We install and run automated electrode racks in our customers' toolrooms. We are paid for running hours and carry the repairs ourselves.
We need a floor-standing six-axis industrial robot arm, complete with a gripping tool, to move electrode holders and pallets between racks and spark-erosion machines.

1. Volume is 3,000 a year. The price aim is €14,000 each, without the control cabinet.
2. Payload is 20 kg at the tool face, tool included, with its centre of mass up to 100 mm from the centre of that face in any direction.
3. Reach is 1,811 mm from the base's vertical axis to the wrist centre, with at least 300° of swing about the base.
4. Speed is at least 150°/s at base, shoulder and elbow, and 300°/s at each wrist axis.
5. It returns to a taught point within ±0.1 mm.
6. The whole unit weighs 330 kg at most and can be placed by hoist.
7. Our floors have four M16 studs on a 376 mm square. They are washed, so the arm's foot stands at least 100 mm above them. Some arms go on machine tables instead, with M16 threads on a 298 mm square.
8. Our pallet tools have a 62 mm locating bore, eight M4 screws on a 56 mm circle and a 4 mm pin on the same circle.
9. The supplied tool carries three holders a trip, 1 kg each, gripped on flats 5 to 12 mm thick. It keeps hold if air or power fails.
10. Our cabinet gives 200 V for six motors, 24 V for brakes and three valve outputs, through one size 16 B plug. Air is 6 bar. The arm must still know its position after being unplugged.
11. Lines to the tool must not hang where racks can catch them.
12. The air carries graphite dust and oil mist. Duty is 5,000 hours a year, with lubricants changed in place.
13. Any motor can be changed at the cell without taking a main joint apart.
14. Running into an end of travel may cost us only a small part.

**Design reasoning**

**What the stretched arm asks of the shoulder**

I reach 1,811 mm with a 150 mm offset from the base axis to the shoulder, a 790 mm lower arm, and an elbow that carries the forearm axis 250 mm higher and 835 mm forward: 150 + 790 + √(835² + 250²) = 1,812 mm. I number the axes J1 to J6 from the base.

At full stretch the payload's centre of mass lies 1.86 m from J2, so it alone asks 20 × 9.81 × 1.86 = 365 N m. I estimate the arm's own links at another 840 N m. J2 has an 11 N m motor and a ratio of 141, which is 1,551 N m before losses and 1,309 N m after them; 10 N m would leave 1,190, about 1 % too little. The reducer is rated at 1,225 N m and sets the limit. That leaves hardly any reserve, and I return to it in the check. J3 needs 20 × 9.81 × 1.07 = 210 N m plus about 220 N m for its links, against 470 N m.

For J1 to J3 I weigh planetary gears against cycloidal reducers. Three arc minutes of play in a planetary gear is 1.6 mm at 1,811 mm. I buy cycloidal reducers, whose main bearings also carry the joints. J1's is hollow, so the harness rises through its middle.

**One-sided lower arm**

A fork round the elbow would avoid twist but needs a second leg and a second bearing at each end. I put the lower arm on one side, its middle about 183 mm from the forearm axis. The 79 kg beyond it then twists it with 79 × 9.81 × 0.18 = 140 N m. Its shaft is a box, 138 × 97 mm with walls of 7 to 8 mm, closed but for three 34 mm core holes. Away from those the shear is 140,000 / (2 × 11,700 × 7) = 0.9 MPa. J2's peak of 3,000 N m bends it to 3,000,000 × 69 / 8,700,000 = 24 MPa.

Base, turret and lower arm are sand-cast grey iron. The price aim decides this: iron is cheap by volume, and the same section in aluminium would bend about 1.6 times as far. From the elbow outward each kilogram hangs on a long lever, so those castings are A356. The elbow casing needs three cores and is sand cast. Forearm, wrist housing and wrist head are simpler inside and go into gravity dies.

**Getting the hose to the tool**

A solid wrist with a hose outside would be simpler, but the hose would sweep the racks. I choose a hollow one. A 24 mm hose runs through a 52 mm bore in the J4 spindle, down the forearm and through the 50 mm bore of the tool flange. The wrist housing stands on one side only, which leaves the hose a path beside it.

Strain wave gears for the wrist would be more efficient, but three of them, hollow where needed, work against the price aim. Instead J4, J5 and J6 share one 0.6 kW motor type and one spur pair of 28 and 37 teeth. Each then has a hypoid set with a single-tooth pinion and a 50-tooth ring, so J4 and J5 have a ratio of 66.1. The wrist's pinions pass only about half their power: 1.91 × 66.1 × 0.51 × 0.95 = 61 N m at J5. The load there is 20 × 9.81 × 0.2 = 39 N m. A shimmed bevel pair takes J6 round the corner, at 47.2 overall. It gives about 43 N m against 20. J6's load also reacts on J5 through that pair, which raises J5's worst load from 39 to about 53 N m; the wrist head's own weight adds about 2. That is below 61 only if friction stays near the 0.08 I assume. J4 gives 78 N m against the payload's 39 and, I estimate, 13 for the one-sided wrist.

The valves sit in a moulded box on the elbow. Valves at the base would send six tubes through three joints; now one air tube and one cable go up.

**Cables that turn with J1**

The harness lies in the base as a loose coil that winds and unwinds. I estimate that it takes at least 102° of J1's 170° each way. The rest, 68° at most, twists a 0.24 m upright run by about 280° a metre, and I specify cables good for 360°.

**Parts that may break**

J1, J2 and J3 end on stepped C45 pins under rubber. Each pin slides into a bored socket and is held by one M6 screw. J1's peak of 2,450 N m at a radius of 149 mm gives 16.4 kN. With a lever of 15 mm on a 20 mm nose that is about 320 MPa, close to yield. A harder blow is meant to bend the pin and spare the castings.

**The tool**

Three bought air grippers stand on an aluminium block. Each grips with 200 N; 1 kg at 3 g needs 29 N. On oily flats friction can fall to 0.1, which still holds 2 × 0.1 × 200 = 40 N. Grippers of 120 N would hold 24 N there and might drop a holder. A dead valve coil closes its gripper. A check valve and springs keep the grip when air fails.

**Building and opening it**

The J1 gear unit goes into the turret, and the turret onto the base. Then come the lower arm, the elbow built on a bench, the forearm, and a wrist that is closed and leak-tested before it is fitted. The harness follows, then the covers and the hose guard. Main motors carry their input gears on their shafts, so motor and gear slide out together. Gear rooms have lip seals and O-rings. J1 to J3 have grease nipples and outlets; J4 and the wrist have oil plugs and sight glasses.

**Check against the brief**

1. Price: not costed, so the €14,000 stays open until suppliers quote. Iron castings, shared wrist drives and moulded covers serve it.
2. Payload: met at J4 and J6, not yet shown at J2, J3 and J5. At full stretch J2 holds about 1,208 N m: the 365 and 840 above, and 3 for the hose guard. Its motor gives 1,309 N m, so the reducer's 1,225 N m is the limit, above the load by less than 2 %. Most of that load is my estimate, so J2's torque at full stretch must be measured before this reducer is kept. J3's 470 N m exceeds its load by under a tenth, also on an estimate; it must be measured too, as must J5's hypoid losses. A shortfall needs a stronger drive. Until then programs mustn't dwell stretched out.
3. Reach and swing: met, 1,812 mm and 340°.
4. Speed: met axis by axis, at 175°/s or more for J1 to J3 and 360°/s or more in the wrist. It is also met when J5 and J6 add up, for J6's motor also turns with J5: at 300°/s each they take 50 × (66.1 + 47.2) = 5,665 of the motor's 6,000 rpm. Spur pairs of 26 and 39 teeth would give more torque, but would leave J6 only 252°/s.
5. Repeatability: to be tested. No joint has an encoder on its output.
6. Mass: met, 295 kg. Two swivel eyes carry 400 kg each. The arm must be folded for lifting, or its centre of mass can lie above them.
7. Mounting: met. The pedestal fits the floor studs and holds the foot 120 mm up; without it, the foot fits the tables' threads.
8. Tool face: met, with a 62 mm spigot, and eight M4 threads and a 4 mm pin on a 56 mm circle.
9. Gripping: met for a straight pull on oily flats by the sum above, and for width, with jaws that open from 2 to 14 mm. Holders whose weight hangs to one side, and holding on springs alone, are to be tested.
10. Supply: met. The plug's 22 power contacts take 18 motor phases, and its 36 signal contacts the other 31 lines. Four C cells keep the position count; their life is to be tested.
11. Tool lines: missed for the two lines outside the elbow; the rest is to be tested among racks. Behind the elbow the hose reaches 100 mm back from J3's axis and 67 mm toward the lower arm. A folded aluminium guard stands at 132 and 75 mm and covers it from behind, from above and on that side, but not from below. The hose is open beside the wrist, and two short lines loop outside the elbow. The harness that feeds them also loops in the open at shoulder and elbow. The hose also limits programs to ±140° at J5 and ±270° at J6. The two lines need a fixed guard too. It would stand in front of the covers over J3's and J4's motors, so how it is held and how it comes off have to be worked out.
12. Dust and duty: lubricants can be changed in place. Seal life, and heat and wear in the wrist's hypoid gears, are to be tested. Reducer and bearing life at 5,000 hours a year has to be worked out. The hoods are covers, not seals, so the motors and plugs under them must be specified as sealed.
13. Motors: met at J1, J5 and J6. J2 to J4 must be propped first, since each brake leaves with its motor. A brace that locks J2, J3 and J4 isn't in the model yet; it must be designed and come in the box with each arm. J4's oil is drained first. For J5 and J6 the tool hose and the motors' plugs are freed first; then the wrist comes off on four M8 screws, still full of oil, and is stood with its motors up before they are drawn.
14. End stops: fitted at J1 to J3, where the energy of a crash at full speed has to be set against what a bent pin absorbs, then tested. Missed at J4 to J6, which have no hard stops and rely on the controller. Each needs a stop that gives up only a small part and, at J5 and J6, acts before the hose is strained. J4 turns 400° and J6 540°, more than a fixed pin allows, so theirs need a trailing dog.

**Two open lines, a wrist without stops and a missing brace**

The model that follows has neither the stops at J4 to J6 nor the guard for the two lines, nor the brace for J2 to J4. Its release waits for all three, and for the measured torques at J2, J3 and J5.

design.py (build123d, millimetres) builds the pieces and their assembly, and ends with product, the parts list, where each made piece names the folder of its shop programs. Part 1 of 5:

FILE: design.py
"""Six-axis hollow-wrist robot arm, 20 kg payload, 1811 mm reach, on a pedestal, with valve box and gripper head."""

from contextlib import contextmanager
from functools import cache
from math import acos, asin, atan, atan2, cos, degrees, hypot, pi, radians, sin, sqrt, tan
from typing import NamedTuple

from build123d import *


# ---------------------------------------------------------------- axes
# In each link's frame -x is forward, +y the side of the lower arm and z up.
PEDESTAL_H = 120
J2_OUT, J2_UP = 150, 525
LOWER_ARM_L = 790
J4_UP = 250
FOREARM_L = 835
FLANGE_L = 100

J1_NOW, J2_NOW, J3_NOW = 50, -32.5, -22
J5_NOW = -90 - J3_NOW

FLOOR = Rot(0, 0, -J1_NOW)
TURRET = Pos(0, 0, PEDESTAL_H)
BASE = TURRET * FLOOR
ARM = TURRET * Pos(-J2_OUT, 0, J2_UP) * Rot(0, -J2_NOW, 0)
ELBOW = ARM * Pos(0, 0, LOWER_ARM_L) * Rot(0, J2_NOW + J3_NOW, 0)
FOREARM = ELBOW * Pos(0, 0, J4_UP)
HEAD = FOREARM * Pos(-FOREARM_L, 0, 0) * Rot(0, -J3_NOW, 0)
CENTRE, J2_AT, J3_AT, J4_AT, J5_AT = (0, 0), (-J2_OUT, J2_UP), (0, LOWER_ARM_L), (0, J4_UP), (-FOREARM_L, 0)

# ---------------------------------------------------------------- shop sizes
DRAFT = 2
LEAD_IN, SHALLOW = 0.5, 2.5  # chamfer on spigots, shaft ends and all seats but shallow ones
EDGE_BREAK = 0.3  # open cut edges are broken so much on the mill, or the piece is tumbled; the break is not drawn
DOWEL_FLOAT = 0.5  # the second of two dowels may lie so far off each way along its slot
PLAY = 0.04  # a pilot or sliding seat is so much under its bore
TIGHT = 0.05  # a pressed seat is so much over its bore, that of a ball bearing half as much
NIP = 0.2  # a crossed roller bearing stands so much proud of its seat, so that its retainer clamps it
SHIM = 0.5  # shims are picked at assembly, from 0.3 to 0.7, to set backlash, preload and end play
FIXTURE_HOLE = 6.6  # for the screws that hold a casting on the mill
TAPER_PLUG_D, TAPER_PLUG_L = 8, 8  # DIN 906 M8 x 1
BACKLASH = 0.05  # of the module, off each tooth
O_CORD, O_DEEP, O_WIDE = 2, 1.5, 5.5  # an O-ring lies in a step at the mouth of its bore
O_CHANNEL = 3  # or in a groove so wide in a flat face
RAMP = (1.2, 2.8)  # the cone of 23 degrees that leads a lip seal onto its track: height, length
MARK_W, MARK_DEEP = 2, 1  # witness marks
PITCH = {3: 0.5, 4: 0.7, 5: 0.8, 6: 1, 8: 1.25, 10: 1.5, 12: 1.75, 16: 2}
CLEAR = {3: 3.4, 4: 4.5, 5: 5.5, 6: 6.6, 8: 9, 10: 11, 12: 13.5, 16: 18}
CAP_HEAD = {3: (5.5, 2.5), 4: (7, 3), 5: (8.5, 4), 6: (10, 5), 8: (13, 6), 10: (16, 8), 12: (18, 10), 16: (24, 14)}  # ISO 4762: head, key
BUTTON_HEAD = {4: (7.6, 2.2, 2.5), 5: (9.5, 2.75, 3), 6: (10.5, 3.3, 4), 8: (14, 4.4, 5)}  # ISO 7380: head, height, key
WAYS = {"+X": (1, 0, 0), "-X": (-1, 0, 0), "+Y": (0, 1, 0), "-Y": (0, -1, 0), "+Z": (0, 0, 1), "-Z": (0, 0, -1)}
ON_FACE = (Align.CENTER, Align.CENTER, Align.MIN)


# ---------------------------------------------------------------- places and outlines
def point(way, h, at=CENTRE):
    """The point at h on the axis that way names; at gives the other two coordinates, in the order x, y, z."""
    u, v = at
    return {"X": Vector(h, u, v), "Y": Vector(u, h, v), "Z": Vector(u, v, h)}[way[-1]]


def on(way, h, at=CENTRE):
    """A place at that point whose z looks along way."""
    return Plane(point(way, h, at), x_dir=(0, 1, 0) if way[1] == "X" else (1, 0, 0), z_dir=WAYS[way]).location


J4_AXIS, J5_AXIS, J6_AXIS = FOREARM * on("+X", 0), HEAD * on("+Y", 0), HEAD * on("-Z", 0)


def polar(r, angle, at=CENTRE):
    return (at[0] + r * cos(radians(angle)), at[1] + r * sin(radians(angle)))


def circle_of(count, r, start=0, at=CENTRE):
    return [polar(r, start + 360 * k / count, at) for k in range(count)]


def turned(places, angle):
    return [(*polar(hypot(u, v), degrees(atan2(v, u)) + angle), *rest) for u, v, *rest in places]


def moved(places, by):
    return [(u + by[0], v + by[1], *rest) for u, v, *rest in places]


def grid(us, vs):
    return [(u, v) for u in us for v in vs]


def corners(*points):
    """An outline from its corners (u, v, radius), anticlockwise. An outline is the list of its arcs' circles; hollow ones are negative."""
    circles = []
    for before, (u, v, r), after in zip(points[-1:] + points[:-1], points, points[1:] + points[:1]):
        a, b = (Vector(p[0] - u, p[1] - v).normalized() for p in (before, after))
        centre = Vector(u, v) + (a + b).normalized() * (r / sin(acos(a.dot(b)) / 2))
        circles.append((centre.X, centre.Y, r if b.cross(a).Z > 0 else -r))
    return circles


def oblong(u0, v0, u1, v1, r):
    return corners((u0, v0, r), (u1, v0, r), (u1, v1, r), (u0, v1, r))


def grown(outline, by):
    return [(u, v, r + by) for u, v, r in outline]


def arcs_of(outline):
    """Start, middle and end of each arc; tangents join them."""
    normals = [degrees(atan2(b[1] - a[1], b[0] - a[0]) - acos((a[2] - b[2]) / hypot(b[0] - a[0], b[1] - a[1])))
               for a, b in zip(outline, outline[1:] + outline[:1])]
    arcs = []
    for k, (u, v, r) in enumerate(outline):
        sweep_angle = (normals[k] - normals[k - 1]) % 360 - (360 if r < 0 else 0)
        arcs.append([polar(r, normals[k - 1] + sweep_angle * share, (u, v)) for share in (0, 0.5, 1)])
    return arcs


def face_at(axis, h, outline):
    arcs = [[point(axis, h, p) for p in arc] for arc in arcs_of(outline)]
    edges = []
    for (_, _, r), arc, following in zip(outline, arcs, arcs[1:] + arcs[:1]):
        edges += [Edge.make_three_point_arc(*arc)] if r else []
        edges.append(Edge.make_line(arc[2], following[0]))
    return Face(Wire(edges))


def lofted(axis, *levels):
    """A body through levels (h, outline, radius of the edge there)."""
    with BuildPart() as body:
        loft([face_at(axis, h, outline) for h, outline, _ in levels], ruled=True)
        for h, _, r in levels:
            if r:
                fillet(body.edges().filter_by_position(getattr(Axis, axis), h - 0.01, h + 0.01), r)
    return body.part


def drafted(axis, outline, low, parting, high, r_low=0, r_high=0, draft=DRAFT):
    """A body that has the outline at the parting and draws from it both ways."""
    radii = {parting: 0, low: r_low, high: r_high}
    return lofted(axis, *[(h, grown(outline, -abs(h - parting) * tan(radians(draft))), radii[h]) for h in sorted(radii)])


def prism(axis, outline, low, high):
    if len(outline) == 1:
        return rod(axis, 2 * outline[0][2], low, high, outline[0][:2])
    return Solid.extrude(face_at(axis, low, outline), point(axis, high - low))


def revolved(profile, axis="Z", at=CENTRE):
    """A body of revolution from the corners (r, h) or (r, h, radius) of its section."""
    with BuildPart() as body:
        with BuildSketch(Plane.XZ) as section:
            with BuildLine():
                Polyline(*[p[:2] for p in profile], close=True)
            make_face()
            for r, h, radius in (p for p in profile if len(p) == 3):
                fillet(section.vertices().sort_by_distance((r, h, 0))[0], radius)
        revolve(axis=Axis.Z)
    return body.part.moved(on("+" + axis, 0, at))


def rod(axis, d, low, high, at=CENTRE):
    return Solid.make_cylinder(d / 2, high - low, Plane(on("+" + axis, low, at)))


def cut(*bodies):
    add(list(bodies), mode=Mode.SUBTRACT)


# ---------------------------------------------------------------- machined features
class Round(NamedTuple):
    """A turned shape along z from start: steps (diameter, to z) outside and inside. Every outer corner has a lead-in, and the top of a seal's track a ramp."""
    start: float
    outside: list
    inside: list = []
    lead: float = LEAD_IN
    track: float = 0
    ramp: tuple = RAMP

    def side(self, sign):
        steps = self.outside if sign > 0 else self.inside or [(0, self.outside[-1][1])]
        sizes, points, z = [sign * d / 2 for d, _ in steps], [], self.start
        crest = sizes.index(max(sizes))
        for k, (d, end) in enumerate(steps):
            rise = sizes[k] - sizes[k - 1] if 0 < k <= crest else 9 * (k == 0)
            fall = sizes[k] - sizes[k + 1] if crest <= k < len(steps) - 1 else 9 * (k == len(steps) - 1)
            a, b = (min(self.lead, step) if d and step > 0 else 0 for step in (rise, fall))
            b, long = self.ramp if sign > 0 and d == self.track else (b, b)
            points += [(d / 2 - sign * a, z), (d / 2, z + a), (d / 2, end - long), (d / 2 - sign * b, end)]
            z = end
        return [p for k, p in enumerate(points) if k == 0 or hypot(p[0] - points[k - 1][0], p[1] - points[k - 1][1]) > 1e-6]

    def body(self):
        return revolved(self.side(1) + self.side(-1)[::-1])


class Seat(NamedTuple):
    """A stepped bore into the face at h that looks along way: steps (diameter, depth), widest first. cored: the hole that is there before."""
    way: str
    h: float
    at: tuple
    steps: list
    cored: float = 0
    stock: float = 0

    def bodies(self):
        profile, top = [(0, self.stock), (self.steps[0][0] / 2 + LEAD_IN * (self.steps[0][1] > SHALLOW), self.stock)], 0
        for d, depth in self.steps:
            lead = LEAD_IN * (depth - top > SHALLOW) * (top < 30)
            profile += [(d / 2 + lead, -top), (d / 2, -top - lead), (d / 2, -depth)]
            top = depth
        return [revolved(list(dict.fromkeys(profile + [(0, -top)]))).moved(on(self.way, self.h, self.at))]


class Groove(NamedTuple):
    """A ring-shaped pocket between two diameters, in the face at h."""
    way: str
    h: float
    at: tuple
    inner: float
    outer: float
    depth: float

    def bodies(self):
        a, b = self.inner / 2, self.outer / 2
        return [revolved([(a, 0), (b, 0), (b, -self.depth), (a, -self.depth)]).moved(on(self.way, self.h, self.at))]


class Mouth(NamedTuple):
    """The lead-in of a bore that is cut from its other end."""
    way: str
    h: float
    at: tuple
    d: float

    def bodies(self):
        return [revolved([(0, 0), (self.d / 2 + LEAD_IN, 0), (self.d / 2 - 1, -LEAD_IN - 1), (0, -LEAD_IN - 1)]).moved(on(self.way, self.h, self.at))]


class BackFace(NamedTuple):
    """A round face at h that looks away from the spindle, cut through the cored hole by a disc so wide."""
    way: str
    h: float
    at: tuple
    d: float
    width: float
    cored: float

    def bodies(self):
        return [rod("Z", self.d, -self.width, 0).moved(on(self.way, self.h, self.at))]


class Slot(NamedTuple):
    """A straight slot with round ends between two centres, in the face at h. fits: its width is H7."""
    way: str
    h: float
    start: tuple
    end: tuple
    w: float
    depth: float
    fits: bool = False

    def bodies(self):
        floor = self.h - self.depth * (1 if self.way[0] == "+" else -1)
        return [prism(self.way[1], sized([self.start, self.end], self.w / 2), *sorted((self.h, floor)))]


def witness_mark(way, h, at, angle, inner, outer):
    """A notch through the rim of a machined face. At a joint's zero a gauge blade drops into those of both its links"""
    return Slot(way, h, polar(inner, angle, at), polar(outer, angle, at), MARK_W, MARK_DEEP)


def hole_and_slot(way, h, dowels, d, depth):
    """For the piece that slides onto two dowels: a reamed hole places it, and a slot that points at that hole clocks it"""
    first, second = dowels
    angle = degrees(atan2(second[1] - first[1], second[0] - first[0]))
    return [Holes(way, h, [first], d, depth, "ream"),
            Slot(way, h, polar(-DOWEL_FLOAT, angle, second), polar(DOWEL_FLOAT, angle, second), d, depth, fits=True)]


class Channel(NamedTuple):
    """The groove of an O-ring, along an outline in the face at h."""
    way: str
    h: float
    outline: list

    def bodies(self):
        levels = sorted((self.h, self.h - O_DEEP * (1 if self.way[0] == "+" else -1)))
        outer, inner = (prism(self.way[1], grown(self.outline, side * O_CHANNEL / 2), *levels) for side in (1, -1))
        return [outer - inner]


class Flat(NamedTuple):
    """A milled face at h, within the box (u0, v0, u1, v1), under so much metal. With a corner radius it is a pocket with walls."""
    way: str
    h: float
    box: tuple
    stock: float
    r: float = 0

    def bodies(self):
        top = self.h + self.stock * (1 if self.way[0] == "+" else -1)
        return [prism(self.way[1], oblong(*self.box, self.r), min(self.h, top), max(self.h, top))]


class Holes(NamedTuple):
    """Holes into the face at h. kind: drill, ream, tap (depth is the thread's) or sink (flat floor).
    Blind ones end in the drill's point."""
    way: str
    h: float
    places: list
    d: float
    depth: float
    kind: str = "drill"
    fine: float = 0

    def pitch(self):
        return self.fine or PITCH[self.d]

    def drilled(self):
        """Diameter and full depth of the drill."""
        if self.kind == "tap":
            return round(self.d - self.pitch() + 0.01, 1), self.depth + 2 * self.pitch()
        return round(self.d - 0.2 * (self.kind == "ream"), 1), self.depth + (self.kind == "ream")

    def bodies(self):
        d, depth = self.drilled()
        tip = 0 if self.kind == "sink" else d / 2 * tan(radians(20))
        hole = revolved(list(dict.fromkeys([(0, 0), (self.d / 2, 0), (self.d / 2, -self.depth), (d / 2, -self.depth), (d / 2, -depth), (0, -depth - tip)])))
        return [hole.moved(on(self.way, self.h, at)) for at in self.places]


class Sheet(NamedTuple):
    """A piece of sheet on z = 0, with holes (u, v, diameter) and windows.
    flanges: for an edge of the outline, the free corners (along, out, radius) and the holes of a flange that is bent up square, at a radius of one thickness."""
    t: float
    outline: list
    holes: list = []
    windows: list = []
    flanges: dict = {}

    def body(self):
        t = self.t
        with BuildPart() as sheet:
            add(prism("Z", self.outline, 0, t))
            for k, (free, holes) in self.flanges.items():
                a, b = (Vector(*self.outline[n % len(self.outline)][:2]) for n in (k, k + 1))
                along, length = (b - a).normalized(), (b - a).length
                out = Vector(along.Y, -along.X)
                revolve(Face(Wire.make_polygon([a, b, b + (0, 0, t), a + (0, 0, t)])), Axis(a + (0, 0, 2 * t), -along), 90)
                leg = Plane(a + out * t + (0, 0, 2 * t), x_dir=along, z_dir=out).location
                add(leg * prism("Z", corners((0, 0, 0), (length, 0, 0), *free[::-1]), 0, t))
                for u, v, d in holes:
                    cut(leg * rod("Z", d, 0, t, (u, v)))
            for u, v, d in self.holes:
                cut(rod("Z", d, 0, t, (u, v)))
            for window in self.windows:
                cut(prism("Z", window, 0, t))
        return sheet.part


class Teeth(NamedTuple):
    """Involute teeth of 20 degrees between two heights; one stands on +x."""
    module: float
    count: int
    low: float
    high: float

    def tip_d(self):
        return self.module * (self.count + 2)

    def gaps(self):
        pitch_r, pressure = self.module * self.count / 2, radians(20)
        base_r, root_r, tip_r = pitch_r * cos(pressure), pitch_r - 1.25 * self.module, pitch_r + 1.1 * self.module

        def half_tooth(r):
            roll = acos(min(base_r / r, 1))
            return degrees((pi / 2 - BACKLASH) * self.module / (2 * pitch_r) + tan(pressure) - pressure - tan(roll) + roll)

        start_r = max(base_r, root_r)
        radii, edges = (start_r, (start_r + pitch_r + tip_r) / 3, tip_r), []
        for k in range(self.count):
            def at(r, side, tooth=k):
                return Vector(*polar(r, 360 * tooth / self.count + side * half_tooth(r)), self.low)
            for side in (-1, 1):
                edges.append(Edge.make_three_point_arc(*[at(r, side) for r in radii]))
                edges += [Edge.make_line(at(root_r, side), at(start_r, side))] if start_r > root_r else []
            edges += [Edge.make_line(at(tip_r, -1), at(tip_r, 1)), Edge.make_line(at(root_r, 1), at(root_r, -1, k + 1))]
        return Solid.extrude(Face(Wire.make_circle(tip_r + 1, Plane.XY.offset(self.low)), [Wire(edges)]), (0, 0, self.high - self.low))


class Keyway(NamedTuple):
    """A slot toward +x that reaches so far from the axis."""
    w: float
    reach: float
    low: float
    high: float

    def body(self):
        return prism("Z", oblong(0, -self.w / 2, self.reach, self.w / 2, 0), self.low, self.high)

    def key(self, low, high):
        return Keyway(self.w - PLAY, self.reach - 0.2, low, high).body()


def sized(places, d):
    return [(u, v, d) for u, v in places]


def machine(features):
    for feature in features:
        cut(*feature.bodies())


def ports(way, h, places, depth):
    """Grease or oil ways, tapped M6 at the mouth."""
    return [Holes(way, h, places, 5, depth), Holes(way, h, places, 6, 9, "tap")]


def plugged(way, h, places, depth, stock=0):
    """Fixture holes that break into a room. They are tapped M8 x 1 for a flush taper plug; stock is milled off their mouths later."""
    return [Holes(way, h, places, 7, depth), Holes(way, h, places, TAPER_PLUG_D, TAPER_PLUG_L + 3 + stock, "tap", 1)]


def sealed(d, depth):
    """The steps of a pilot bore with an O-ring at its mouth."""
    return [(d + O_WIDE, O_DEEP), (d, depth)]


# ---------------------------------------------------------------- outer bodies, as cast and moulded
FOOT_W, FOOT_T = 343, 20
BASE_H, BASE_PARTING = 229, -3
PANEL_X, PAD_STOCK = 166, 0.4
PANEL_PAD = corners((-93, 10, 3), (93, 10, 3), (89, 181, 8), (-89, 181, 8))
STOP_R = 149  # of the stop pin at the turret's rear, and of the stop block at the base's front


@cache
def base_body():
    with BuildPart() as base:
        add(drafted("Z", oblong(-FOOT_W / 2, -FOOT_W / 2, FOOT_W / 2, FOOT_W / 2, 24), BASE_PARTING, BASE_PARTING, FOOT_T + 2, r_high=4))
        add(revolved([(0, 10), (164, 10), (144, 216, 6), (134, 218, 3), (133, BASE_H + 3), (0, BASE_H + 3)]))
        add(drafted("Z", oblong(20, -122, 163, 122, 38), 10, 10, 204, r_high=16, draft=2.5))  # connector box
        add(lofted("X", (120, PANEL_PAD, 0), (PANEL_X - LEAD_IN, PANEL_PAD, 0),
                   (PANEL_X + PAD_STOCK, grown(PANEL_PAD, -LEAD_IN - PAD_STOCK), 0)))  # pad of the panel, with its edge cast broken
        add(drafted("Z", oblong(-174, -46, -110, 46, 12), BASE_PARTING, BASE_PARTING, BASE_H + 2.5, draft=1.1))  # under the J1 stop
    return base.part


TURRET_PARTING, TURRET_WALL_Y, TURRET_COVE_R = 60, 26, 20
SKIRT_Z, DECK_Z, SKIRT_Y = 290, 362, -147
MOTOR_Y, CASE_Y, OUTPUT_Y = -6, 80, 124  # faces of motor, reducer case and reducer output, at J2 and at J3
EYE_AT, EYE_Z = (-194, 24), 640
REAR_EYE_AT, REAR_EYE_Z, DECK_CLAMP_AT, DECK_CLAMP_Z, J2_LUG_Y = (131, 40), 419, (-15, 142), 350, 114
HOOD_SCREWS = [(-130, 614), (-240, 506), (130, 412)]


@cache
def turret_body():
    skirt = lofted("Y", (SKIRT_Y - 2, oblong(-82, 288.5, 86, 333, 6), 0), (-70, oblong(-156, 287, 156, 335, 8), 0),
                   (TURRET_PARTING, oblong(-160, 284.5, 160, 338, 11), 0), (160, oblong(-70, 286.5, 70, 335, 8), 0))
    wall = corners((-208, 298, 12), (-120, 298, 8), (-48, 340, 8), (-48, 480, 8), (-250, 480, 8), (-250, 456, 20), (-208, 388, 40))
    with BuildPart() as root:  # the wall carries J1's reversing torque into the skirt through a cove
        add([skirt, prism("Y", oblong(-200, 250, 200, 370, 0), TURRET_WALL_Y, TURRET_WALL_Y + 10)])
        fillet(root.faces().filter_by_position(Axis.Y, TURRET_WALL_Y - 0.01, TURRET_WALL_Y + 0.01)[0].inner_wires()[0].edges(), TURRET_COVE_R)
        add(drafted("Y", oblong(-190, 305, -90, 365, 4), 0, TURRET_PARTING, TURRET_PARTING), mode=Mode.INTERSECT)
    with BuildPart() as turret:
        add([skirt, root.part])
        add(lofted("Y", (-171, oblong(-36, 329, 101, 365, 5), 0), (-110, oblong(-72, 320, 103, 366.5, 6), 0), (-45, oblong(-104, 318, 105, 368, 7), 0),
                   (TURRET_PARTING, oblong(-108, 316, 108, 370, 9), 0), (112, oblong(-50, 318, 50, 352, 7), 0)))  # deck over the J1 gears
        add(revolved([(0, MOTOR_Y - 3), (102, MOTOR_Y - 3), (122, 32, 50), (125, TURRET_PARTING), (124, CASE_Y + 3), (0, CASE_Y + 3)], "Y", J2_AT))
        add(drafted("Y", wall, TURRET_WALL_Y, TURRET_PARTING, 78, 6, 6))
        add(drafted("Y", oblong(-211, 300, -160, 356, 6), TURRET_PARTING, TURRET_PARTING, J2_LUG_Y, 0, 4))  # forward stop of J2
        add(drafted("Y", corners((22, 325, 8), (96, 325, 8), (68, 437, 8), (30, 437, 8)), 48, TURRET_PARTING, J2_LUG_Y, 4, 4))  # rear stop of J2
        add(drafted("Y", oblong(122, 284, 182, 358, 8), -35, TURRET_PARTING, 68, 3, 3, 1.2))  # boss of the J1 stop pin
        add(drafted("Y", oblong(EYE_AT[0] - 17, 600, EYE_AT[0] + 17, EYE_Z + 4, 6), 6, TURRET_PARTING, 70, 3))
        add(drafted("Y", corners((116, 325, 6), (150, 325, 6), (144, 426, 12), (117, 426, 12)),
                    MOTOR_Y - 3, TURRET_PARTING, 66, draft=1.2))  # post of the hood and the rear eye
        add(drafted("Y", oblong(DECK_CLAMP_AT[0] - 42, 325, DECK_CLAMP_AT[0] + 38, DECK_CLAMP_Z + 5, 5), 100, 100, 154))  # pad of the harness clamp
    return turret.part


ARM_NEAR, ARM_PARTING, ARM_FAR, ARM_HUB_Y = 135, 160, 232, 118
CORE_HOLES, CORE_HOLE_D = [(0, 272 + 173 * k) for k in range(3)], 34
BUFFER_AT, SPARE_STOP_AT, BUFFER_Y = (22, 208), (-26, 203), 125
BUFFER_BOSS_R, J3_BOSS_R = 32, 30
CLAMP_ZS, CLAMP_Y = (300, 590), 236
J3_STOP_R, J3_LUG, J3_LUG_Y = 124, (111, 159), 120  # the lug's two faces stand 1 degree beyond J3's range
J3_STOP_AT = (0, LOWER_ARM_L - J3_STOP_R)


def arm_outline(low, waist, high):
    """Two hubs (z, radius) and the half width between them."""
    return [(0, *low), (waist + 300, 290, -300), (waist + 599, 540, -600), (0, *high), (-waist - 599, 540, -600), (-waist - 300, 290, -300)]


@cache
def lower_arm_body():
    full, back = arm_outline((0, 128), 69, (LOWER_ARM_L, 98)), arm_outline((150, 86), 66, (715, 84))
    with BuildPart() as arm:
        add(lofted("Y", (ARM_NEAR, grown(full, -1), 8), (ARM_PARTING, full, 0), (182, grown(full, -1), 0),
                   (ARM_FAR - 8, back, 0), (ARM_FAR - 2.5, grown(back, -3), 0), (ARM_FAR, grown(back, -9), 0)))
        for at, r in ((CENTRE, 116), (J3_AT, 86)):
            add(revolved([(0, OUTPUT_Y + 8), (35, OUTPUT_Y + 8, 3), (37, ARM_HUB_Y - 3), (r, ARM_HUB_Y - 3), (r + 1, ARM_NEAR + 5), (0, ARM_NEAR + 5)],
                         "Y", at))
        add(drafted("Y", [(*BUFFER_AT, BUFFER_BOSS_R), (*SPARE_STOP_AT, 19)], BUFFER_Y - 2, ARM_NEAR + 3, ARM_NEAR + 3, draft=5))
        add(revolved([(0, BUFFER_Y - 2), (J3_BOSS_R - 1, BUFFER_Y - 2), (J3_BOSS_R, ARM_NEAR + 3), (0, ARM_NEAR + 3)], "Y", J3_STOP_AT))
        for z in CLAMP_ZS:  # pads of the harness clamps
            add(drafted("Y", oblong(-42, z - 14, 42, z + 14, 8), ARM_FAR - 3, ARM_FAR - 3, CLAMP_Y + 2, draft=5))
    return arm.part


J4_FRONT, J4_REAR = -205, -72
GEAR_CASE_Z, GEAR_CASE_X, GEAR_CASE_NEAR, GEAR_CASE_FAR = 100, -204, -116, 66
BOX_POSTS, POST_Z = (-34, 56), 132
SIGHT_AT, SIGHT_Y = (-146, J4_UP + 37), -104
# The bridge from the J3 barrel to the gear case carries forearm, wrist and payload. It runs into both with large radii, and is cored only
# round its neutral axis: 35 MPa at J3's peak torque
BRIDGE = corners((-78, -48, 10), (40, 80, 10), (-40, 102, 60), (-74, 138, 30), (-76, 185, 10), (-190, 135, 10), (-190, 99, 10), (-138, 92, 40))
BRIDGE_HOLLOW = [(-94, 70, 12), (-69, 85, 10), (-76, 112, 10), (-98, 112, 10)]
BRIDGE_NEAR, BRIDGE_FAR = -5, 64


def barrel_outline(half, top, bottom):
    """Eight sides round the J4 axis, with a ridge on the parting."""
    side, z = half * 0.44, J4_UP
    return corners((0, z - bottom, 60), (side, z - bottom + 3, 14), (half, z - side, 14), (half, z + side, 14), (side, z + top - 3, 14),
                   (0, z + top, 60), (-side, z + top - 3, 14), (-half, z + side + 8, 14), (-half, z - side, 14), (-side, z - bottom + 3, 14))


@cache
def elbow_body():
    with BuildPart() as elbow:
        add(revolved([(0, MOTOR_Y - 2), (97.5, MOTOR_Y - 2), (98, 0), (95, CASE_Y + 2), (0, CASE_Y + 2)], "Y"))
        add(lofted("X", (J4_FRONT - 6, barrel_outline(76, 84, 76), 0),
                   (-148, barrel_outline(106, 116, 106), 0), (J4_REAR + 6, barrel_outline(106, 116, 106), 0)))
        for x, out in ((J4_FRONT, -1), (J4_REAR, 1)):  # draft on the barrel's ends
            cut(prism("Z", corners(*[(x + out * a, b, 1) for a, b in ((1.5, -120), (20, -120), (20, 120), (1.5, 120), (5.5, 0))][::out]), 130, 380))
        add(drafted("Y", oblong(-188, 130, -84, 205, 12), -68, 0, BRIDGE_FAR, 7, 7))  # neck round the J4 pinion
        front, low = GEAR_CASE_X - 3, GEAR_CASE_Z - 6
        case = corners((front, low, 7), (-82, low, 12), (-82, 147, 12), (front, 147, 7))
        add(lofted("Y", (GEAR_CASE_NEAR, oblong(-186, GEAR_CASE_Z - 2, -96, 140, 8), 4),
                   (-76, grown(case, -2.7), 0), (0, case, 0), (GEAR_CASE_FAR, grown(case, -2.3), 2)))
        for x, top in ((-158, 220), (-112, 236)):
            add(drafted("Y", oblong(x - 10, 128, x + 10, top, 8), -107.5, -30, -30, 3))  # ribs
        add(drafted("Y", oblong(-124, 226, -94, 280, 13), -109, -100, -100, 2, draft=5))  # pad beside the sight glass
        add(drafted("Y", BRIDGE, BRIDGE_NEAR, 0, BRIDGE_FAR, 0, 5))
        add(revolved([(0, SIGHT_Y - 3), (15, SIGHT_Y - 3), (17, SIGHT_Y + 14), (0, SIGHT_Y + 14)], "Y", SIGHT_AT))  # boss under the glass's whole sealing ring
        for inner, outer, top, inset in ((J3_STOP_R - 14, J3_STOP_R + 20, J3_LUG_Y, 0), (86, J3_STOP_R, CASE_Y - 4, 2)):  # stop lug of J3 and its root
            first, last = J3_LUG[0] + inset, J3_LUG[1] - inset
            rim = [(outer, first), (outer, (first + last) / 2), (outer, last), (inner, last), (inner, first)]
            add(drafted("Y", corners(*[(*polar(*place), 8) for place in rim]), 0, 0, top, 0, 3, 1.5))
        for x in BOX_POSTS:
            add(drafted("Y", oblong(x - 13, 70, x + 13, POST_Z + 3, 5), -5, 0, 21, 0, 3))
    return elbow.part


FOREARM_REAR, FOREARM_FRONT, FOREARM_FAR = -207, -610, 135
FOREARM_ROWS = [(FOREARM_FRONT - 5, -62, 134, -70, 77), (-520, -63, 134, -68, 82), (-420, -64, 134, -67, 87),
                (-320, -65, 109, -66, 86), (FOREARM_REAR + 5, -66, 72, -65, 78)]  # x, near, far, bottom, top
FOREARM_COLLAR = (-228, -68, 83, -66.5, 82)
HATCH = (-584, -44, -428, 44)


def forearm_outline(near, far, bottom, top):
    return corners((near + 36, bottom, 16), (far - 2.5, bottom, 16), (far, 0, 80), (far - 3, top, 22),
                   (near + 30, top, 24), (near + 2, top - 40, 40), (near, 0, 80), (near + 1, -22, 14))


@cache
def forearm_body():
    with BuildPart() as forearm:
        loft([face_at("X", x, forearm_outline(*sizes)) for x, *sizes in FOREARM_ROWS])
        collar = forearm_outline(*FOREARM_COLLAR[1:])
        add(lofted("X", (FOREARM_COLLAR[0] - 5, grown(collar, -5), 0), (FOREARM_COLLAR[0], collar, 0), (FOREARM_REAR + 6, collar, 0)))
        x0, z0, x1, z1 = HATCH
        add(drafted("Z", oblong(x0 - 4, FOREARM_FAR - 18, x1 + 4, FOREARM_FAR + 3, 4), z0 - 1, 0, z1 + 1))  # pad of the side cover
        for x, out in ((FOREARM_FRONT, -1), (FOREARM_REAR, 1)):  # draft on the ends
            cut(prism("Y", corners(*[(x + out * a, b, 1) for a, b in ((1, -100), (20, -100), (20, 100), (1, 100), (4.5, 0))][::out]), -80, 140))
    return forearm.part


PLATE_T = 12  # of the two motor plates
GASKET_T, GASKET_SQUEEZE = 0.5, 0.06
GASKET_GAP = GASKET_T - GASKET_SQUEEZE
WRIST_REAR, WRIST_BOLT_X = FOREARM_FRONT - PLATE_T, -656
WRIST_NEAR, WRIST_PARTING, WRIST_FAR, DRUM_R = 55, 80, 127, 76
WRIST_RIB_X, WRIST_RIB_Y, WRIST_RIB_Z, WRIST_RIB_W = -734, 47, 37, 8
WRIST_CASE_FAR, BEARING_BOSS_FAR, TUNNEL_FAR = 136, 131, 123


@cache
def wrist_housing_body():
    with BuildPart() as housing:
        add(drafted("Y", oblong(WRIST_BOLT_X - 4, -73, WRIST_REAR + 4, 79, 5), 24, WRIST_PARTING, WRIST_CASE_FAR, 2, 2))  # gear case
        add(drafted("Y", [(*J5_AT, DRUM_R - 0.5), (-725, -368, -300), (-642, -60, 12), (-642, 66, 12), (-690, 44, 40), (-770, 477, -400)],
                    WRIST_NEAR - 2, WRIST_PARTING, 86, 0, 4))
        add(revolved([(0, WRIST_NEAR - 2.5), (DRUM_R - 1, WRIST_NEAR - 2.5), (DRUM_R, WRIST_PARTING), (DRUM_R - 1.5, WRIST_FAR + 2), (0, WRIST_FAR + 2)],
                     "Y", J5_AT))
        add(drafted("Y", oblong(-684, -53, -630, 53, 12), WRIST_PARTING, WRIST_PARTING, BEARING_BOSS_FAR, 0, 9))  # boss of the shafts' bearings
        add(drafted("Y", oblong(-800, -45, -630, 45, 16), WRIST_PARTING, WRIST_PARTING, TUNNEL_FAR, 0, 13))  # tunnel of the pinion shafts
        for z in (WRIST_RIB_Z, -WRIST_RIB_Z - WRIST_RIB_W):  # a rib on each side of the inner panel
            add(drafted("Y", oblong(WRIST_RIB_X, z, WRIST_BOLT_X + 8, z + WRIST_RIB_W, 3.5), WRIST_RIB_Y, WRIST_NEAR, WRIST_NEAR, 2))
    return housing.part


HEAD_R, HEAD_NEAR, HEAD_FAR = 73, 28, 54
J6_BEARING_Z, J6_BEARING_END = 74, 82
RING_R, RING_TOP, RING_BOTTOM = 65, -38.5, NIP - J6_BEARING_END


@cache
def wrist_head_body():
    with BuildPart() as head:
        add(revolved([(0, RING_BOTTOM - 4), (RING_R, RING_BOTTOM - 1.5, 6), (RING_R, RING_TOP, 4), (0, RING_TOP + 2.5)]))
        add(revolved([(0, HEAD_NEAR - 3), (HEAD_R, HEAD_NEAR, 3), (HEAD_R, 70), (0, 70)], "Y"))
        cut(prism("Z", corners((-80, HEAD_FAR + 1.5, 1), (0, HEAD_FAR + 4.5, 1), (80, HEAD_FAR + 1.5, 1), (80, 80, 1), (-80, 80, 1)), -100, 100))
        for x in (-46, 36):
            add(prism("X", corners((-6, -44, 1), (33, -44, 1), (33, 50, 1), (19, -30, 20)), x, x + 10))  # gussets
    return head.part


HOOD_WALL, TAB_T, TAB_SLEEVE, SLEEVE_L = 3.5, 5.8, 8.5, 6  # the screws seat on steel sleeves, not on the plastic
NOTCH_DRAFT = 3  # of the hoods' notches, where the halves of the mould shut on each other
SHOULDER_HOOD = [  # y, outline, width over which the crease is eased
    (-222, corners((-170, 370, 14), (57, 366, 14), (59, 544, 14), (44, 561, 14), (-22, 562, 14),
                   (-62, 558, 14), (-156, 565, 14), (-177, 542, 14), (-179, 446, 14)), 7),
    (-185, corners((-180, 352, 24), (111, 352, 18), (111, 598, 24), (80, 631, 24), (-8, 631, 24),
                   (-47, 598, 24), (-190, 598, 24), (-223, 565, 24), (-223, 438, 24)), 9),
    (MOTOR_Y, corners((-183, 347, 28), (116, 347, 22), (116, 600, 28), (82, 636, 28), (-10, 636, 28),
                      (-49, 603, 20), (-200, 603, 26), (-228, 575, 26), (-228, 437, 28)), 0)]
ELBOW_HOOD_SIDE = corners((-36, -118, 20), (54, -118, 20), (74, -98, 20), (74, 78, 20), (54, 98, 20), (-36, 98, 20), (-56, 78, 20), (-56, -98, 20))
ELBOW_HOOD = [(-195, grown(ELBOW_HOOD_SIDE, -11), 5), (-183, ELBOW_HOOD_SIDE, 7), (MOTOR_Y, grown(ELBOW_HOOD_SIDE, 4), 0)]


def hood_body(levels):
    """Face, bevel and sides of a hood. Each crease is eased by sections that cut its corner."""
    (face, small, ease_face), (knee, large, ease_knee), (rim, mouth, _) = levels

    def mix(a, b, share):
        return a[0] + (b[0] - a[0]) * share, [tuple(u + (v - u) * share for u, v in zip(p, q)) for p, q in zip(a[1], b[1])]

    bevel, edge, crease = (knee - face) * sqrt(2), (face, small), (knee, large)
    turns = [((face, grown(small, -ease_face)), edge, mix(edge, crease, ease_face / bevel)),
             (mix(crease, edge, ease_knee / bevel), crease, mix(crease, (rim, mouth), ease_knee / (rim - knee)))]
    return lofted("Y", *[(*mix(mix(a, b, k / 3), mix(b, c, k / 3), k / 3), 0) for a, b, c in turns for k in range(4)], (rim, mouth, 0))


def hood_room(levels):
    (face, small, ease_face), (knee, large, ease_knee), (rim, mouth, _) = levels
    step = HOOD_WALL * tan(radians(22.5))
    return hood_body([(face + HOOD_WALL, grown(small, -step), ease_face - step),
                      (knee + step, grown(large, -HOOD_WALL), ease_knee - step), (rim, grown(mouth, -HOOD_WALL), 0)])


# ---------------------------------------------------------------- standard parts
def make_cap_screw(d, length):
    head, key = CAP_HEAD[d]
    with BuildPart() as screw:
        add(revolved([(0, -length), (0.4 * d, -length), (d / 2, 0.1 * d - length), (d / 2, 0),
                      (head / 2, 0), (head / 2, 0.9 * d), (head / 2 - 0.09 * d, d), (0, d)]))
        with BuildSketch(Plane.XY.offset(d)):
            RegularPolygon(key / 2, 6, major_radius=False)
        extrude(amount=-0.55 * d, mode=Mode.SUBTRACT)
    return screw.part


def make_washer_screw(d, length, washer_d, t):
    """The washer lies on z = 0. It is put on before the thread is rolled, and is drawn in one with its screw"""
    with BuildPart() as screw:
        Cylinder(washer_d / 2, t, align=ON_FACE)
        with Locations((0, 0, t)):
            add(make_cap_screw(d, length))
    return screw.part


def make_button_screw(d, length):
    head, high, key = BUTTON_HEAD[d]
    with BuildPart() as screw:
        add(revolved([(0, -length), (0.4 * d, -length), (d / 2, 0.1 * d - length), (d / 2, 0), (head / 2, 0),
                      (head / 2, 0.15 * high), (0.42 * head, 0.55 * high), (0.3 * head, 0.9 * high), (0, high)]))
        with BuildSketch(Plane.XY.offset(high)):
            RegularPolygon(key / 2, 6, major_radius=False)
        extrude(amount=-0.6 * high, mode=Mode.SUBTRACT)
    return screw.part


def make_washer(bore, d, t):
    with BuildPart() as washer:
        Cylinder(d / 2, t, align=ON_FACE)
        Hole(bore / 2)
    return washer.part


def make_shim(bore, od):
    return make_washer(bore + 0.1, od - 0.1, SHIM)


ANCHOR_L = 38


def make_anchor_stud():
    with BuildPart() as stud:  # the length that is bonded into the floor is left off
        add(revolved([(0, -ANCHOR_L), (7.4, -ANCHOR_L), (8, 0.6 - ANCHOR_L), (8, 0), (0, 0)]))
    return stud.part


def make_nut(d, flats, high):
    with BuildPart() as nut:
        with BuildSketch():
            RegularPolygon(flats / 2, 6, major_radius=False)
        extrude(amount=high)
        add(revolved([(d / 2, 0), (flats / 2, 0), (0.6 * flats, high / 4), (0.6 * flats, 0.75 * high), (flats / 2, high), (d / 2, high)]), mode=Mode.INTERSECT)
    return nut.part


def make_dowel(d, length):
    with BuildPart() as pin:
        Cylinder(d / 2, length, align=ON_FACE)
        chamfer(pin.edges().filter_by(GeomType.CIRCLE), 0.3)
    return pin.part


def make_o_ring(bore):
    with BuildPart() as ring:
        Torus((bore + O_CORD) / 2, O_CORD / 2)
    return ring.part


def make_laid_o_ring(outline):
    with BuildPart() as ring:
        path = face_at("Z", 0, outline).outer_wire()
        with BuildSketch(Plane(path @ 0, z_dir=path % 0)):
            Circle(O_CORD / 2)
        sweep(path=path)
    return ring.part


def make_lip_seal(d, od, w):
    """The air side lies on z = 0. The lip is 0.4 under its shaft and the rubber jacket 0.3 over its bore."""
    r, h = (d - 0.4) / 2, (od - d + 0.7) / 2
    section = [(0.9, 0), (1, 0.1), (1, 0.9), (0.9, 1), (0.72, 1), (0.72, 0.28), (0.4, 0.28),
               (0.36, 0.5), (0.48, 0.6), (0.48, 0.8), (0.28, 0.95), (0, 0.72), (0.22, 0.28), (0.24, 0)]
    with BuildPart() as seal:
        add(revolved([(r + a * h, b * w) for a, b in section]))
    return seal.part


class Bearing(NamedTuple):
    kind: str
    bore: float
    od: float
    w: float
    grams: float


BEARINGS = {
    "6814": Bearing("deep groove ball bearing 6814", 70, 90, 10, 135),
    "32004": Bearing("taper roller bearing 32004, 24 kN", 20, 42, 15, 98),
    "32005": Bearing("taper roller bearing 32005, 27 kN", 25, 47, 15, 114),
    "7203": Bearing("angular contact ball bearing 7203 B, 40 degrees, 11 kN, universally matched", 17, 40, 12, 64),
    "71914": Bearing("angular contact ball bearing 71914", 70, 100, 16, 340),
    "7013": Bearing("crossed roller bearing, 27.7 kN", 70, 100, 13, 350),
    "8008": Bearing("slim crossed roller bearing, 11 kN", 80, 96, 8, 120)}


def make_bearing_ring(code, outer):
    # The row of balls or rollers is one ridge on the inner ring, in a track of the outer
    b = BEARINGS[code]
    pitch_r, mid, row = (b.bore + b.od) / 4, b.w / 2, min(b.w, (b.od - b.bore) / 2) / 4
    seat_r, side = (b.od / 2, 1) if outer else (b.bore / 2, -1)
    gap_r, edge = pitch_r + side * 0.6, 0.4
    track = [(gap_r, mid + row - 0.55), (pitch_r + row + 0.05, mid), (gap_r, mid - row + 0.55)] if outer else [(gap_r, mid + row),
            (pitch_r, mid + row), (pitch_r + row, mid), (pitch_r, mid - row), (gap_r, mid - row)]
    with BuildPart() as ring:
        add(revolved([(gap_r, 0), (seat_r - side * edge, 0), (seat_r, edge), (seat_r, b.w - edge), (seat_r - side * edge, b.w), (gap_r, b.w), *track]))
    return ring.part


def make_fitting(thread, length, flats, hex_h, nose, bore=0):
    """A screwed fitting: thread below z = 0, hexagon on it, and above that the steps (diameter, to z) of its nose."""
    with BuildPart() as fitting:
        with BuildSketch():
            RegularPolygon(flats / 2, 6, major_radius=False)
        extrude(amount=hex_h)
        add(rod("Z", thread, -length, 0))
        add(Round(hex_h - 1, nose).body())
        if bore:
            Hole(bore / 2)
    return fitting.part


GLAND_THREAD, GLAND_L, GLAND_BORE = 16, 24, 9


def make_gland():
    return make_fitting(GLAND_THREAD, 9, 20, 5, [(17, 9), (21, 19), (16, GLAND_L)], GLAND_BORE)


def make_signal_connector():
    return make_fitting(GLAND_THREAD, 9, 20, 4, [(24, 18), (18, GLAND_L)])


def make_air_fitting():
    return make_fitting(GLAND_THREAD, 9, 20, 6, [(16, 18), (13, GLAND_L)], GLAND_BORE)


HOSE_D, HOSE_THREAD, BUSH_D, BUSH_L = 24, 32, 32, 16


def make_hose_fitting():
    return make_fitting(HOSE_THREAD, 10, 36, 6, [(35, 17)], HOSE_D)


def make_hose_grommet():
    with BuildPart() as bush:
        add(Round(-3, [(40, 0), (BUSH_D + 0.8, BUSH_L)], [(HOSE_D, BUSH_L)], 1).body())
    return bush.part


LUG_BARREL = (8, 0, 16)


def make_earth_lug():
    x, _, top = LUG_BARREL
    with BuildPart() as lug:
        add(prism("Z", [(0, 0, 6), (x, 0, 2.8)], 0, 1))
        Hole(3.2)
        add(rod("Z", 5, 1, top, (x, 0)))
    return lug.part


def make_grease_nipple():
    return make_fitting(6, 6, 7, 3, [(4, 6), (6.5, 10)], 2)


def make_oil_plug():
    return make_fitting(6, 7, 10, 2.5, [(9, 3.5)])


def make_taper_plug():
    with BuildPart() as plug:  # the thread's taper of 1 in 16 is drawn plain
        with Locations((0, 0, -TAPER_PLUG_L)):
            Cylinder(TAPER_PLUG_D / 2, TAPER_PLUG_L, align=ON_FACE)
        chamfer(plug.edges().filter_by(GeomType.CIRCLE), 0.6)
        with BuildSketch():
            RegularPolygon(2, 6, major_radius=False)
        extrude(amount=-4, mode=Mode.SUBTRACT)
    return plug.part


def make_sight_glass():
    with BuildPart() as glass:
        add(make_fitting(16, 8, 20, 5, [(19, 7)]))
        cut(rod("Z", 12, 4, 7))
    return glass.part


# Swivel eye bolt M10: the ring turns into the sling's plane round its captive bolt, and bears 400 kg in any direction, so either eye alone holds the robot.
# Two slings on one hook lift it folded to J1 50, J2 12, J3 -102 from the horizon, J4 90 and J5 0, with its centre of gravity under the line of the eyes
EYE_OUTER, EYE_INNER, EYE_COLLAR, EYE_COLLAR_H = 45, 25, 25, 10
EYE_THREAD, EYE_THREAD_L, EYE_JOURNAL, EYE_JOURNAL_H, EYE_HEAD, EYE_HEAD_TOP, EYE_KEY, EYE_PLAY = 10, 15, 13, 7, 17, 13, 6, 0.2


def make_eye_bolt():
    with BuildPart() as bolt:  # the folding key by which the ring screws it in is left off
        add(Round(-EYE_THREAD_L, [(EYE_THREAD, 0), (EYE_JOURNAL, EYE_JOURNAL_H), (EYE_HEAD, EYE_HEAD_TOP)]).body())
        with BuildSketch(Plane.XY.offset(EYE_HEAD_TOP)):
            RegularPolygon(EYE_KEY / 2, 6, major_radius=False)
        extrude(amount=-4, mode=Mode.SUBTRACT)
    return bolt.part


def make_eye_ring():
    r = EYE_COLLAR / 2
    with BuildPart() as ring:
        with Locations(Pos(0, 0, EYE_OUTER / 2) * Rot(90, 0, 0)):
            Torus((EYE_OUTER + EYE_INNER) / 4, (EYE_OUTER - EYE_INNER) / 4)
        add(revolved([(0, 0), (r, 0), (r, EYE_COLLAR_H - 4), (r - 2, EYE_COLLAR_H), (0, EYE_COLLAR_H)]))
        cut(rod("Z", EYE_JOURNAL + EYE_PLAY, 0, EYE_JOURNAL_H), rod("Z", EYE_HEAD + 2 * EYE_PLAY, EYE_JOURNAL_H - EYE_PLAY, EYE_OUTER / 2))
    return ring.part


HARNESS_D, SADDLE_T, SADDLE_HOLE_X, SADDLE_X = 38, 2, 29, 35
SADDLE_SCREWS = [(-SADDLE_HOLE_X, 0), (SADDLE_HOLE_X, 0)]

def make_harness_clamp():
    r = HARNESS_D / 2
    with BuildPart() as saddle:  # strap and rubber liner are one body
        add(prism("Z", oblong(-SADDLE_X, -10, SADDLE_X, 10, 5), 0, SADDLE_T))
        add(prism("Y", [(0, r, r + SADDLE_T), (-r - SADDLE_T, 0, 0), (r + SADDLE_T, 0, 0)], -10, 10))
        cut(prism("Y", [(0, r, r), (-r, 0, 0), (r, 0, 0)], -10, 10))
        with Locations(*SADDLE_SCREWS):
            Hole(CLEAR[6] / 2)
    return saddle.part


# Heavy-duty connector of size 16 B, lying: flange 113 x 43, panel cut-out 82 x 35, screws on 103 x 32
SOCKET_AT, SOCKET_SCREWS, SOCKET_T, SOCKET_BACK, SOCKET_FRONT = (-25, 126), grid((-51.5, 51.5), (-16, 16)), 6.5, 18, 20
SOCKET_INSERT, PLUG_HOOD = oblong(-40.5, -17, 40.5, 17, 4), oblong(-46.5, -21.5, 46.5, 21.5, 5)
PLUG_L, PLUG_OUTLETS, PLUG_GLAND_L = 86, grid((-17, 17), (0,)), 22
BATTERY_AT, BATTERY_SCREWS, CELLS = (27, 67), grid((-36, 36), (-26, 26)), grid((-13.5, 13.5), (-13.5, 13.5))
BATTERY_FLANGE = oblong(-42, -32, 42, 32, 5)


def make_base_socket():
    with BuildPart() as socket:
        add(prism("Z", oblong(-56.5, -21.5, 56.5, 21.5, 4), 0, SOCKET_T))
        add(prism("Z", SOCKET_INSERT, -SOCKET_BACK, SOCKET_FRONT))
        with Locations(*SOCKET_SCREWS):
            Hole(CLEAR[4] / 2)
    return socket.part


def make_base_plug():
    with BuildPart() as plug:
        add(lofted("Z", (SOCKET_T, PLUG_HOOD, 0), (36, PLUG_HOOD, 0), (PLUG_L, oblong(-37, -26, 37, 26, 5), 3)))
        for turn in (Rot(0, 0, 0), Rot(0, 0, 180)):  # a locking lever round each end, on its pivot; they are drawn in one with the hood
            add(turn * prism("Y", corners((12, 12, 5), (50, 22, 2), (50, 35, 2), (12, 35, 5)), -24.5, 24.5))
            add(turn * rod("Y", 7, -26, 26, (19, 20)))
        cut(prism("Z", SOCKET_INSERT, 0, SOCKET_FRONT))
        with BuildSketch(Plane.XY.offset(PLUG_L)):  # two glands M25
            with Locations(*PLUG_OUTLETS):
                RegularPolygon(13.5, 6, major_radius=False, rotation=30)
        extrude(amount=13)
        add([revolved([(0, PLUG_L), (12.5, PLUG_L), (12.5, PLUG_L + PLUG_GLAND_L, 4), (0, PLUG_L + PLUG_GLAND_L)], "Z", at) for at in PLUG_OUTLETS])
    return plug.part


def make_battery_box():
    with BuildPart() as box:  # for four IEC LR14 cells
        add(prism("Z", BATTERY_FLANGE, 0, 3))
        add(prism("Z", oblong(-29, -29, 29, 29, 10), -50, 0))
        cut(*[rod("Z", 26.4, -47, 3, at) for at in CELLS])
        with Locations(*BATTERY_SCREWS):
            Hole(CLEAR[4] / 2)
    return box.part


def make_battery_lid():
    with BuildPart() as lid:
        add(drafted("Z", BATTERY_FLANGE, 3, 3, 7, 0, 1))
        with Locations(*BATTERY_SCREWS):
            Hole(CLEAR[4] / 2)
    return lid.part


def make_cell():
    with BuildPart() as cell:
        add(Round(-47, [(26, 1.5), (7, 3)]).body())
    return cell.part


# Flange socket to MIL-DTL-26482, shell size 20: flange 36.5 square, four M3 on a square of 29.4, rear shell 30 x 14
ELBOW_PLUG_AT, ELBOW_PLUG_SCREWS = (34, 121), grid((-14.7, 14.7), (-14.7, 14.7))
ELBOW_PLUG_W, ELBOW_PLUG_T, ELBOW_PLUG_REAR, ELBOW_PLUG_NOSE = 36.5, 3, (30, 14), (31.8, 17)
ELBOW_PLUG_KNEE, ELBOW_PLUG_TAIL = Vector(0, 0, 42), Vector(0, 60, 4)


def make_wrist_socket():
    with BuildPart() as socket:
        with BuildSketch():
            RectangleRounded(ELBOW_PLUG_W, ELBOW_PLUG_W, 3)
        extrude(amount=ELBOW_PLUG_T)
        add(Round(-ELBOW_PLUG_REAR[1], [(ELBOW_PLUG_REAR[0], 1), ELBOW_PLUG_NOSE]).body())
        with Locations(*ELBOW_PLUG_SCREWS):
            Hole(CLEAR[3] / 2)
    return socket.part


def make_wrist_connector():
    tail = ELBOW_PLUG_TAIL - ELBOW_PLUG_KNEE
    with BuildPart() as plug:
        add(Round(8, [(36, 24), (30, ELBOW_PLUG_KNEE.Z)]).body())
        with Locations(ELBOW_PLUG_KNEE):
            Cylinder(20, 38, rotation=(0, 90, 0))
        add(Round(0, [(30, 28), (35, tail.length - 12), (26, tail.length)]).body().moved(Plane(ELBOW_PLUG_KNEE, z_dir=tail).location))
        cut(rod("Z", ELBOW_PLUG_NOSE[0], 0, ELBOW_PLUG_NOSE[1]))
    return plug.part


# ---------------------------------------------------------------- servo motors
class Motor(NamedTuple):
    """The flange lies on z = 0, the shaft points to +z and the socket to +x."""
    name: str
    rating: str
    frame: float
    pilot: float
    bolt_circle: float
    bolt: int
    flange_t: float
    ends: tuple  # of stator, brake and encoder, behind the flange
    shaft: float
    shaft_l: float
    keyway: Keyway
    grams: float

    def bolts(self, at=CENTRE):
        return circle_of(4, self.bolt_circle / 2, 45, at)

    def section(self, corner):
        a, b = self.frame / 2, self.frame * (0.5 - corner)
        return corners(*[(u, v, 2) for u, v in ((a, -b), (a, b), (b, a), (-b, a), (-a, b), (-a, -b), (-b, -a), (b, -a))])

    def encoder_d(self):
        return min(82, self.frame - 6)

    def lead(self):
        """Where the cable of phases and brake leaves its keyed plug, and which way."""
        if self.frame < 100:
            return (self.frame / 2 + 6, 0, 8 - self.ends[0]), (0, 0, -1)
        return (self.frame / 2 + 14, 32, 18 - self.ends[0]), (0, 1, 0)

    def encoder_lead(self):
        if self.frame < 100:
            return (self.frame / 2 + 2, 12, 6 - self.ends[2]), (0, 0, -1)
        return (self.encoder_d() / 2 + 12, 20, 16 - self.ends[2]), (0, 1, 0)


SHAFT_SHOULDER, SHAFT_L, STUD_L, END_THREAD = 4, 24, 8, 12.5
MAIN_MOTOR = Motor("Main motor", "2.5 kW, 11 N m, 4600 rpm at most", 130, 110, 145, 8, 12, (124, 160, 190), 22, SHAFT_L, Keyway(6, 13.8, 5, 27), 10500)
ELBOW_MOTOR = Motor("Elbow motor", "1 kW, 4 N m, 4600 rpm at most", 100, 95, 115, 8, 12, (104, 138, 168), 19, SHAFT_L, Keyway(6, 12.3, 5, 27), 5400)
WRIST_MOTOR = Motor("Wrist motor", "0.6 kW, 1.91 N m, 6000 rpm at most", 60, 50, 70, 5, 7, (102, 130, 152), 14, 30, Keyway(5, 9.3, SHAFT_SHOULDER, 30.5), 1900)


def make_motor_stator(m):
    end, (plug, _) = m.ends[0], m.lead()
    with BuildPart() as stator:
        add(prism("Z", m.section(0.02 if m.frame < 130 else 0.08), -m.flange_t, 0))
        add(prism("Z", m.section(0.33), -end, -m.flange_t))
        add(Round(-1, [(m.pilot - PLAY, 3)]).body())
        if m.frame < 100:
            add(prism("X", oblong(-8, plug[2], 8, plug[2] + 26, 2), m.frame / 2 - 1, m.frame / 2 + 12))
        else:
            add(prism("X", oblong(-15, plug[2] - 15, 15, plug[2] + 15, 3), m.frame / 2 - 1, plug[0]))
            add(Round(-16, [(24, 16), (26, 26), (18, plug[1])]).body().moved(on("+Y", 0, (plug[0], plug[2]))))
        cut(rod("Z", m.shaft + 3, -end, 3), rod("Z", 0.5 * m.frame + 1, 8 - end, -16))
        cut(*[rod("Z", CLEAR[m.bolt], -m.flange_t, 0, at) for at in m.bolts()])
    return stator.part


def make_motor_brake(m):
    with BuildPart() as brake:
        add(prism("Z", grown(m.section(0.33), -0.5), -m.ends[1], -m.ends[0]))
        cut(rod("Z", m.shaft + 5, -m.ends[1], -m.ends[0]), rod("Z", 0.7 * m.frame + 2, -m.ends[0] - 6, -m.ends[0]))
    return brake.part


def make_motor_encoder(m):
    d, ((x, y, z), _) = m.encoder_d(), m.encoder_lead()
    with BuildPart() as cap:
        add(revolved([(0, -m.ends[2]), (d / 2 - 1, -m.ends[2], 5), (d / 2, -m.ends[1]), (0, -m.ends[1])]))
        if m.frame < 100:  # socket and plug
            add(prism("X", oblong(y - 6, z, y + 6, z + 16, 2), 0, x + 5))
        else:
            add(prism("X", oblong(-10, z - 10, 10, z + 10, 2), 0, x))
            add(Round(-11, [(17, 11), (13, y)]).body().moved(on("+Y", 0, (x, z))))
        cut(rod("Z", d - 8, 10 - m.ends[2], -m.ends[1]))
    return cap.part


def make_motor_rotor(m):
    """Code disc, brake disc, magnets and keyed shaft. The large ones end in a stud for the draw nut, the small one in a tapped hole."""
    journal, (stator, brake, _) = m.shaft + 3 - PLAY, m.ends
    with BuildPart() as rotor:
        add(Round(-brake - 9, [(38, -brake - 7), (journal, -stator - 5.7), (0.7 * m.frame, -stator - 0.3), (journal, 8.3 - stator),
                               (0.5 * m.frame, -16.3), (journal, SHAFT_SHOULDER), (m.shaft - PLAY, m.shaft_l)], lead=0.3).body())
        add(m.keyway.key(7, m.shaft_l - 1))
        if m.frame < 100:
            cut(rod("Z", 5, m.shaft_l - END_THREAD, m.shaft_l))
        else:
            add(rod("Z", 8, SHAFT_L, SHAFT_L + STUD_L))
    return rotor.part


# ---------------------------------------------------------------- cycloidal reducers
class Reducer(NamedTuple):
    """The carrier's output face lies on z = 0. Behind its flange, foot thick, follow two discs, the hold flange and the crank gears."""
    name: str
    rating: str
    case: Round
    carrier_d: float
    bore: float
    foot: float
    pins: int
    pin_circle: float
    pin_d: float
    throw: float
    module: float
    sun: int
    planet: int
    cam_d: float
    case_bolt: int
    case_bolts: list
    output_bolt: int
    output_r: float

    def cranks(self, start=0):
        return circle_of(3, self.module * (self.sun + self.planet) / 2, start)

    def output_bolts(self, at=CENTRE):
        return [p for start in (36, 60, 84) for p in circle_of(3, self.output_r, start, at)]

    def disc_z(self, k):
        return self.foot + 0.55 + k * (DISC_T + 0.1)

    def pilot_d(self):
        return round(self.case.outside[-1][0])

    def face_z(self):
        return self.case.outside[-2][1]

    def ratio(self):
        return 1 + self.pins * self.planet / self.sun

    def races(self, play):
        """The two rows of main bearing balls, as ridges on the carrier."""
        r = self.carrier_d / 2
        return [revolved([(r - 1, z - 4.5 - play), (r + 3.5 + play, z), (r - 1, z + 4.5 + play)]) for z in (self.foot - 5, self.foot + 29)]


DISC_T, HOLD_FLANGE, CRANK_GEAR, JOURNAL_D = 10.9, (23, 35), (36, 44), 18
CASE_GRIP, OUTPUT_THREAD, REDUCER_SEAL = 20, 19, (16, 8)
J1_MOTOR_ANGLE = -72
J1_GREASE_WAYS = circle_of(3, 86, 95)  # through hold flange and discs; the first goes on through the output flange to the base's drain
J1_REDUCER = Reducer("J1", "hollow, 980 N m, tilting moment 2450 N m running and 4900 N m momentary", Round(9, [(264, 65), (218 - PLAY, 71)]), 186, 64, 36, 52,
                     198, 6, 1.2, 1.25, 66, 45, 32, 10, circle_of(16, 121, J1_MOTOR_ANGLE)[1:], 12, 78)
J2_REDUCER = Reducer("J2", "1225 N m", Round(7, [(200, 24), (246, 44), (200 - PLAY, 61)]), 168,
                     30, 26, 40, 180, 6, 1.3, 1.25, 18, 63, 36, 10, circle_of(16, 112), 12, 68)
J3_REDUCER = Reducer("J3", "490 N m", Round(7, [(156, 24), (188, 44), (156 - PLAY, 61)]), 126,
                     24, 26, 40, 136, 5, 1, 1, 18, 63, 28, 6, circle_of(12, 86.5, 15), 10, 51)


def make_reducer_case(r):
    start, bolt = r.case.start, r.case_bolt
    with BuildPart() as case:
        add(r.case.body())
        cut(rod("Z", r.carrier_d + 1, 0, 99), rod("Z", r.carrier_d + REDUCER_SEAL[0], start, start + REDUCER_SEAL[1]))
        cut(rod("Z", r.pin_circle, r.foot + 0.5, r.foot + HOLD_FLANGE[0] - 0.5), *r.races(0.05))
        phase = {"J1": -J1_NOW, "J2": J2_NOW, "J3": J2_NOW + J3_NOW}[r.name]
        add([rod("Z", r.pin_d, r.foot + 0.5, r.foot + HOLD_FLANGE[0] - 0.5, at) for at in circle_of(r.pins, r.pin_circle / 2, phase)])
        cut(*[rod("Z", CLEAR[bolt], 0, r.face_z(), at) for at in r.case_bolts])
        cut(*[rod("Z", CAP_HEAD[bolt][0] + 1.5, 0, r.face_z() - CASE_GRIP, at) for at in r.case_bolts])
    return case.part


def make_reducer_carrier(r):
    low, high = (r.foot + z for z in HOLD_FLANGE)
    with BuildPart() as carrier:
        add(Round(0, [(r.carrier_d - PLAY, r.foot)]).body())
        add([rod("Z", r.cam_d, r.foot, low, at) for at in r.cranks(60)])
        add(rod("Z", r.carrier_d - PLAY, low, high))
        add(r.races(0))
        cut(rod("Z", r.bore, 0, high), *[rod("Z", JOURNAL_D, r.foot - 11, high, at) for at in r.cranks()])
        cut(*[rod("Z", r.output_bolt, 0, OUTPUT_THREAD, at) for at in r.output_bolts()])
        if r is J1_REDUCER:
            cut(rod("Z", BEARINGS["6814"].od, high - 10, high), rod("Z", 82, low, high))
            cut(*[rod("Z", 7, low * (k > 0), high, at) for k, at in enumerate(J1_GREASE_WAYS)])
    return carrier.part
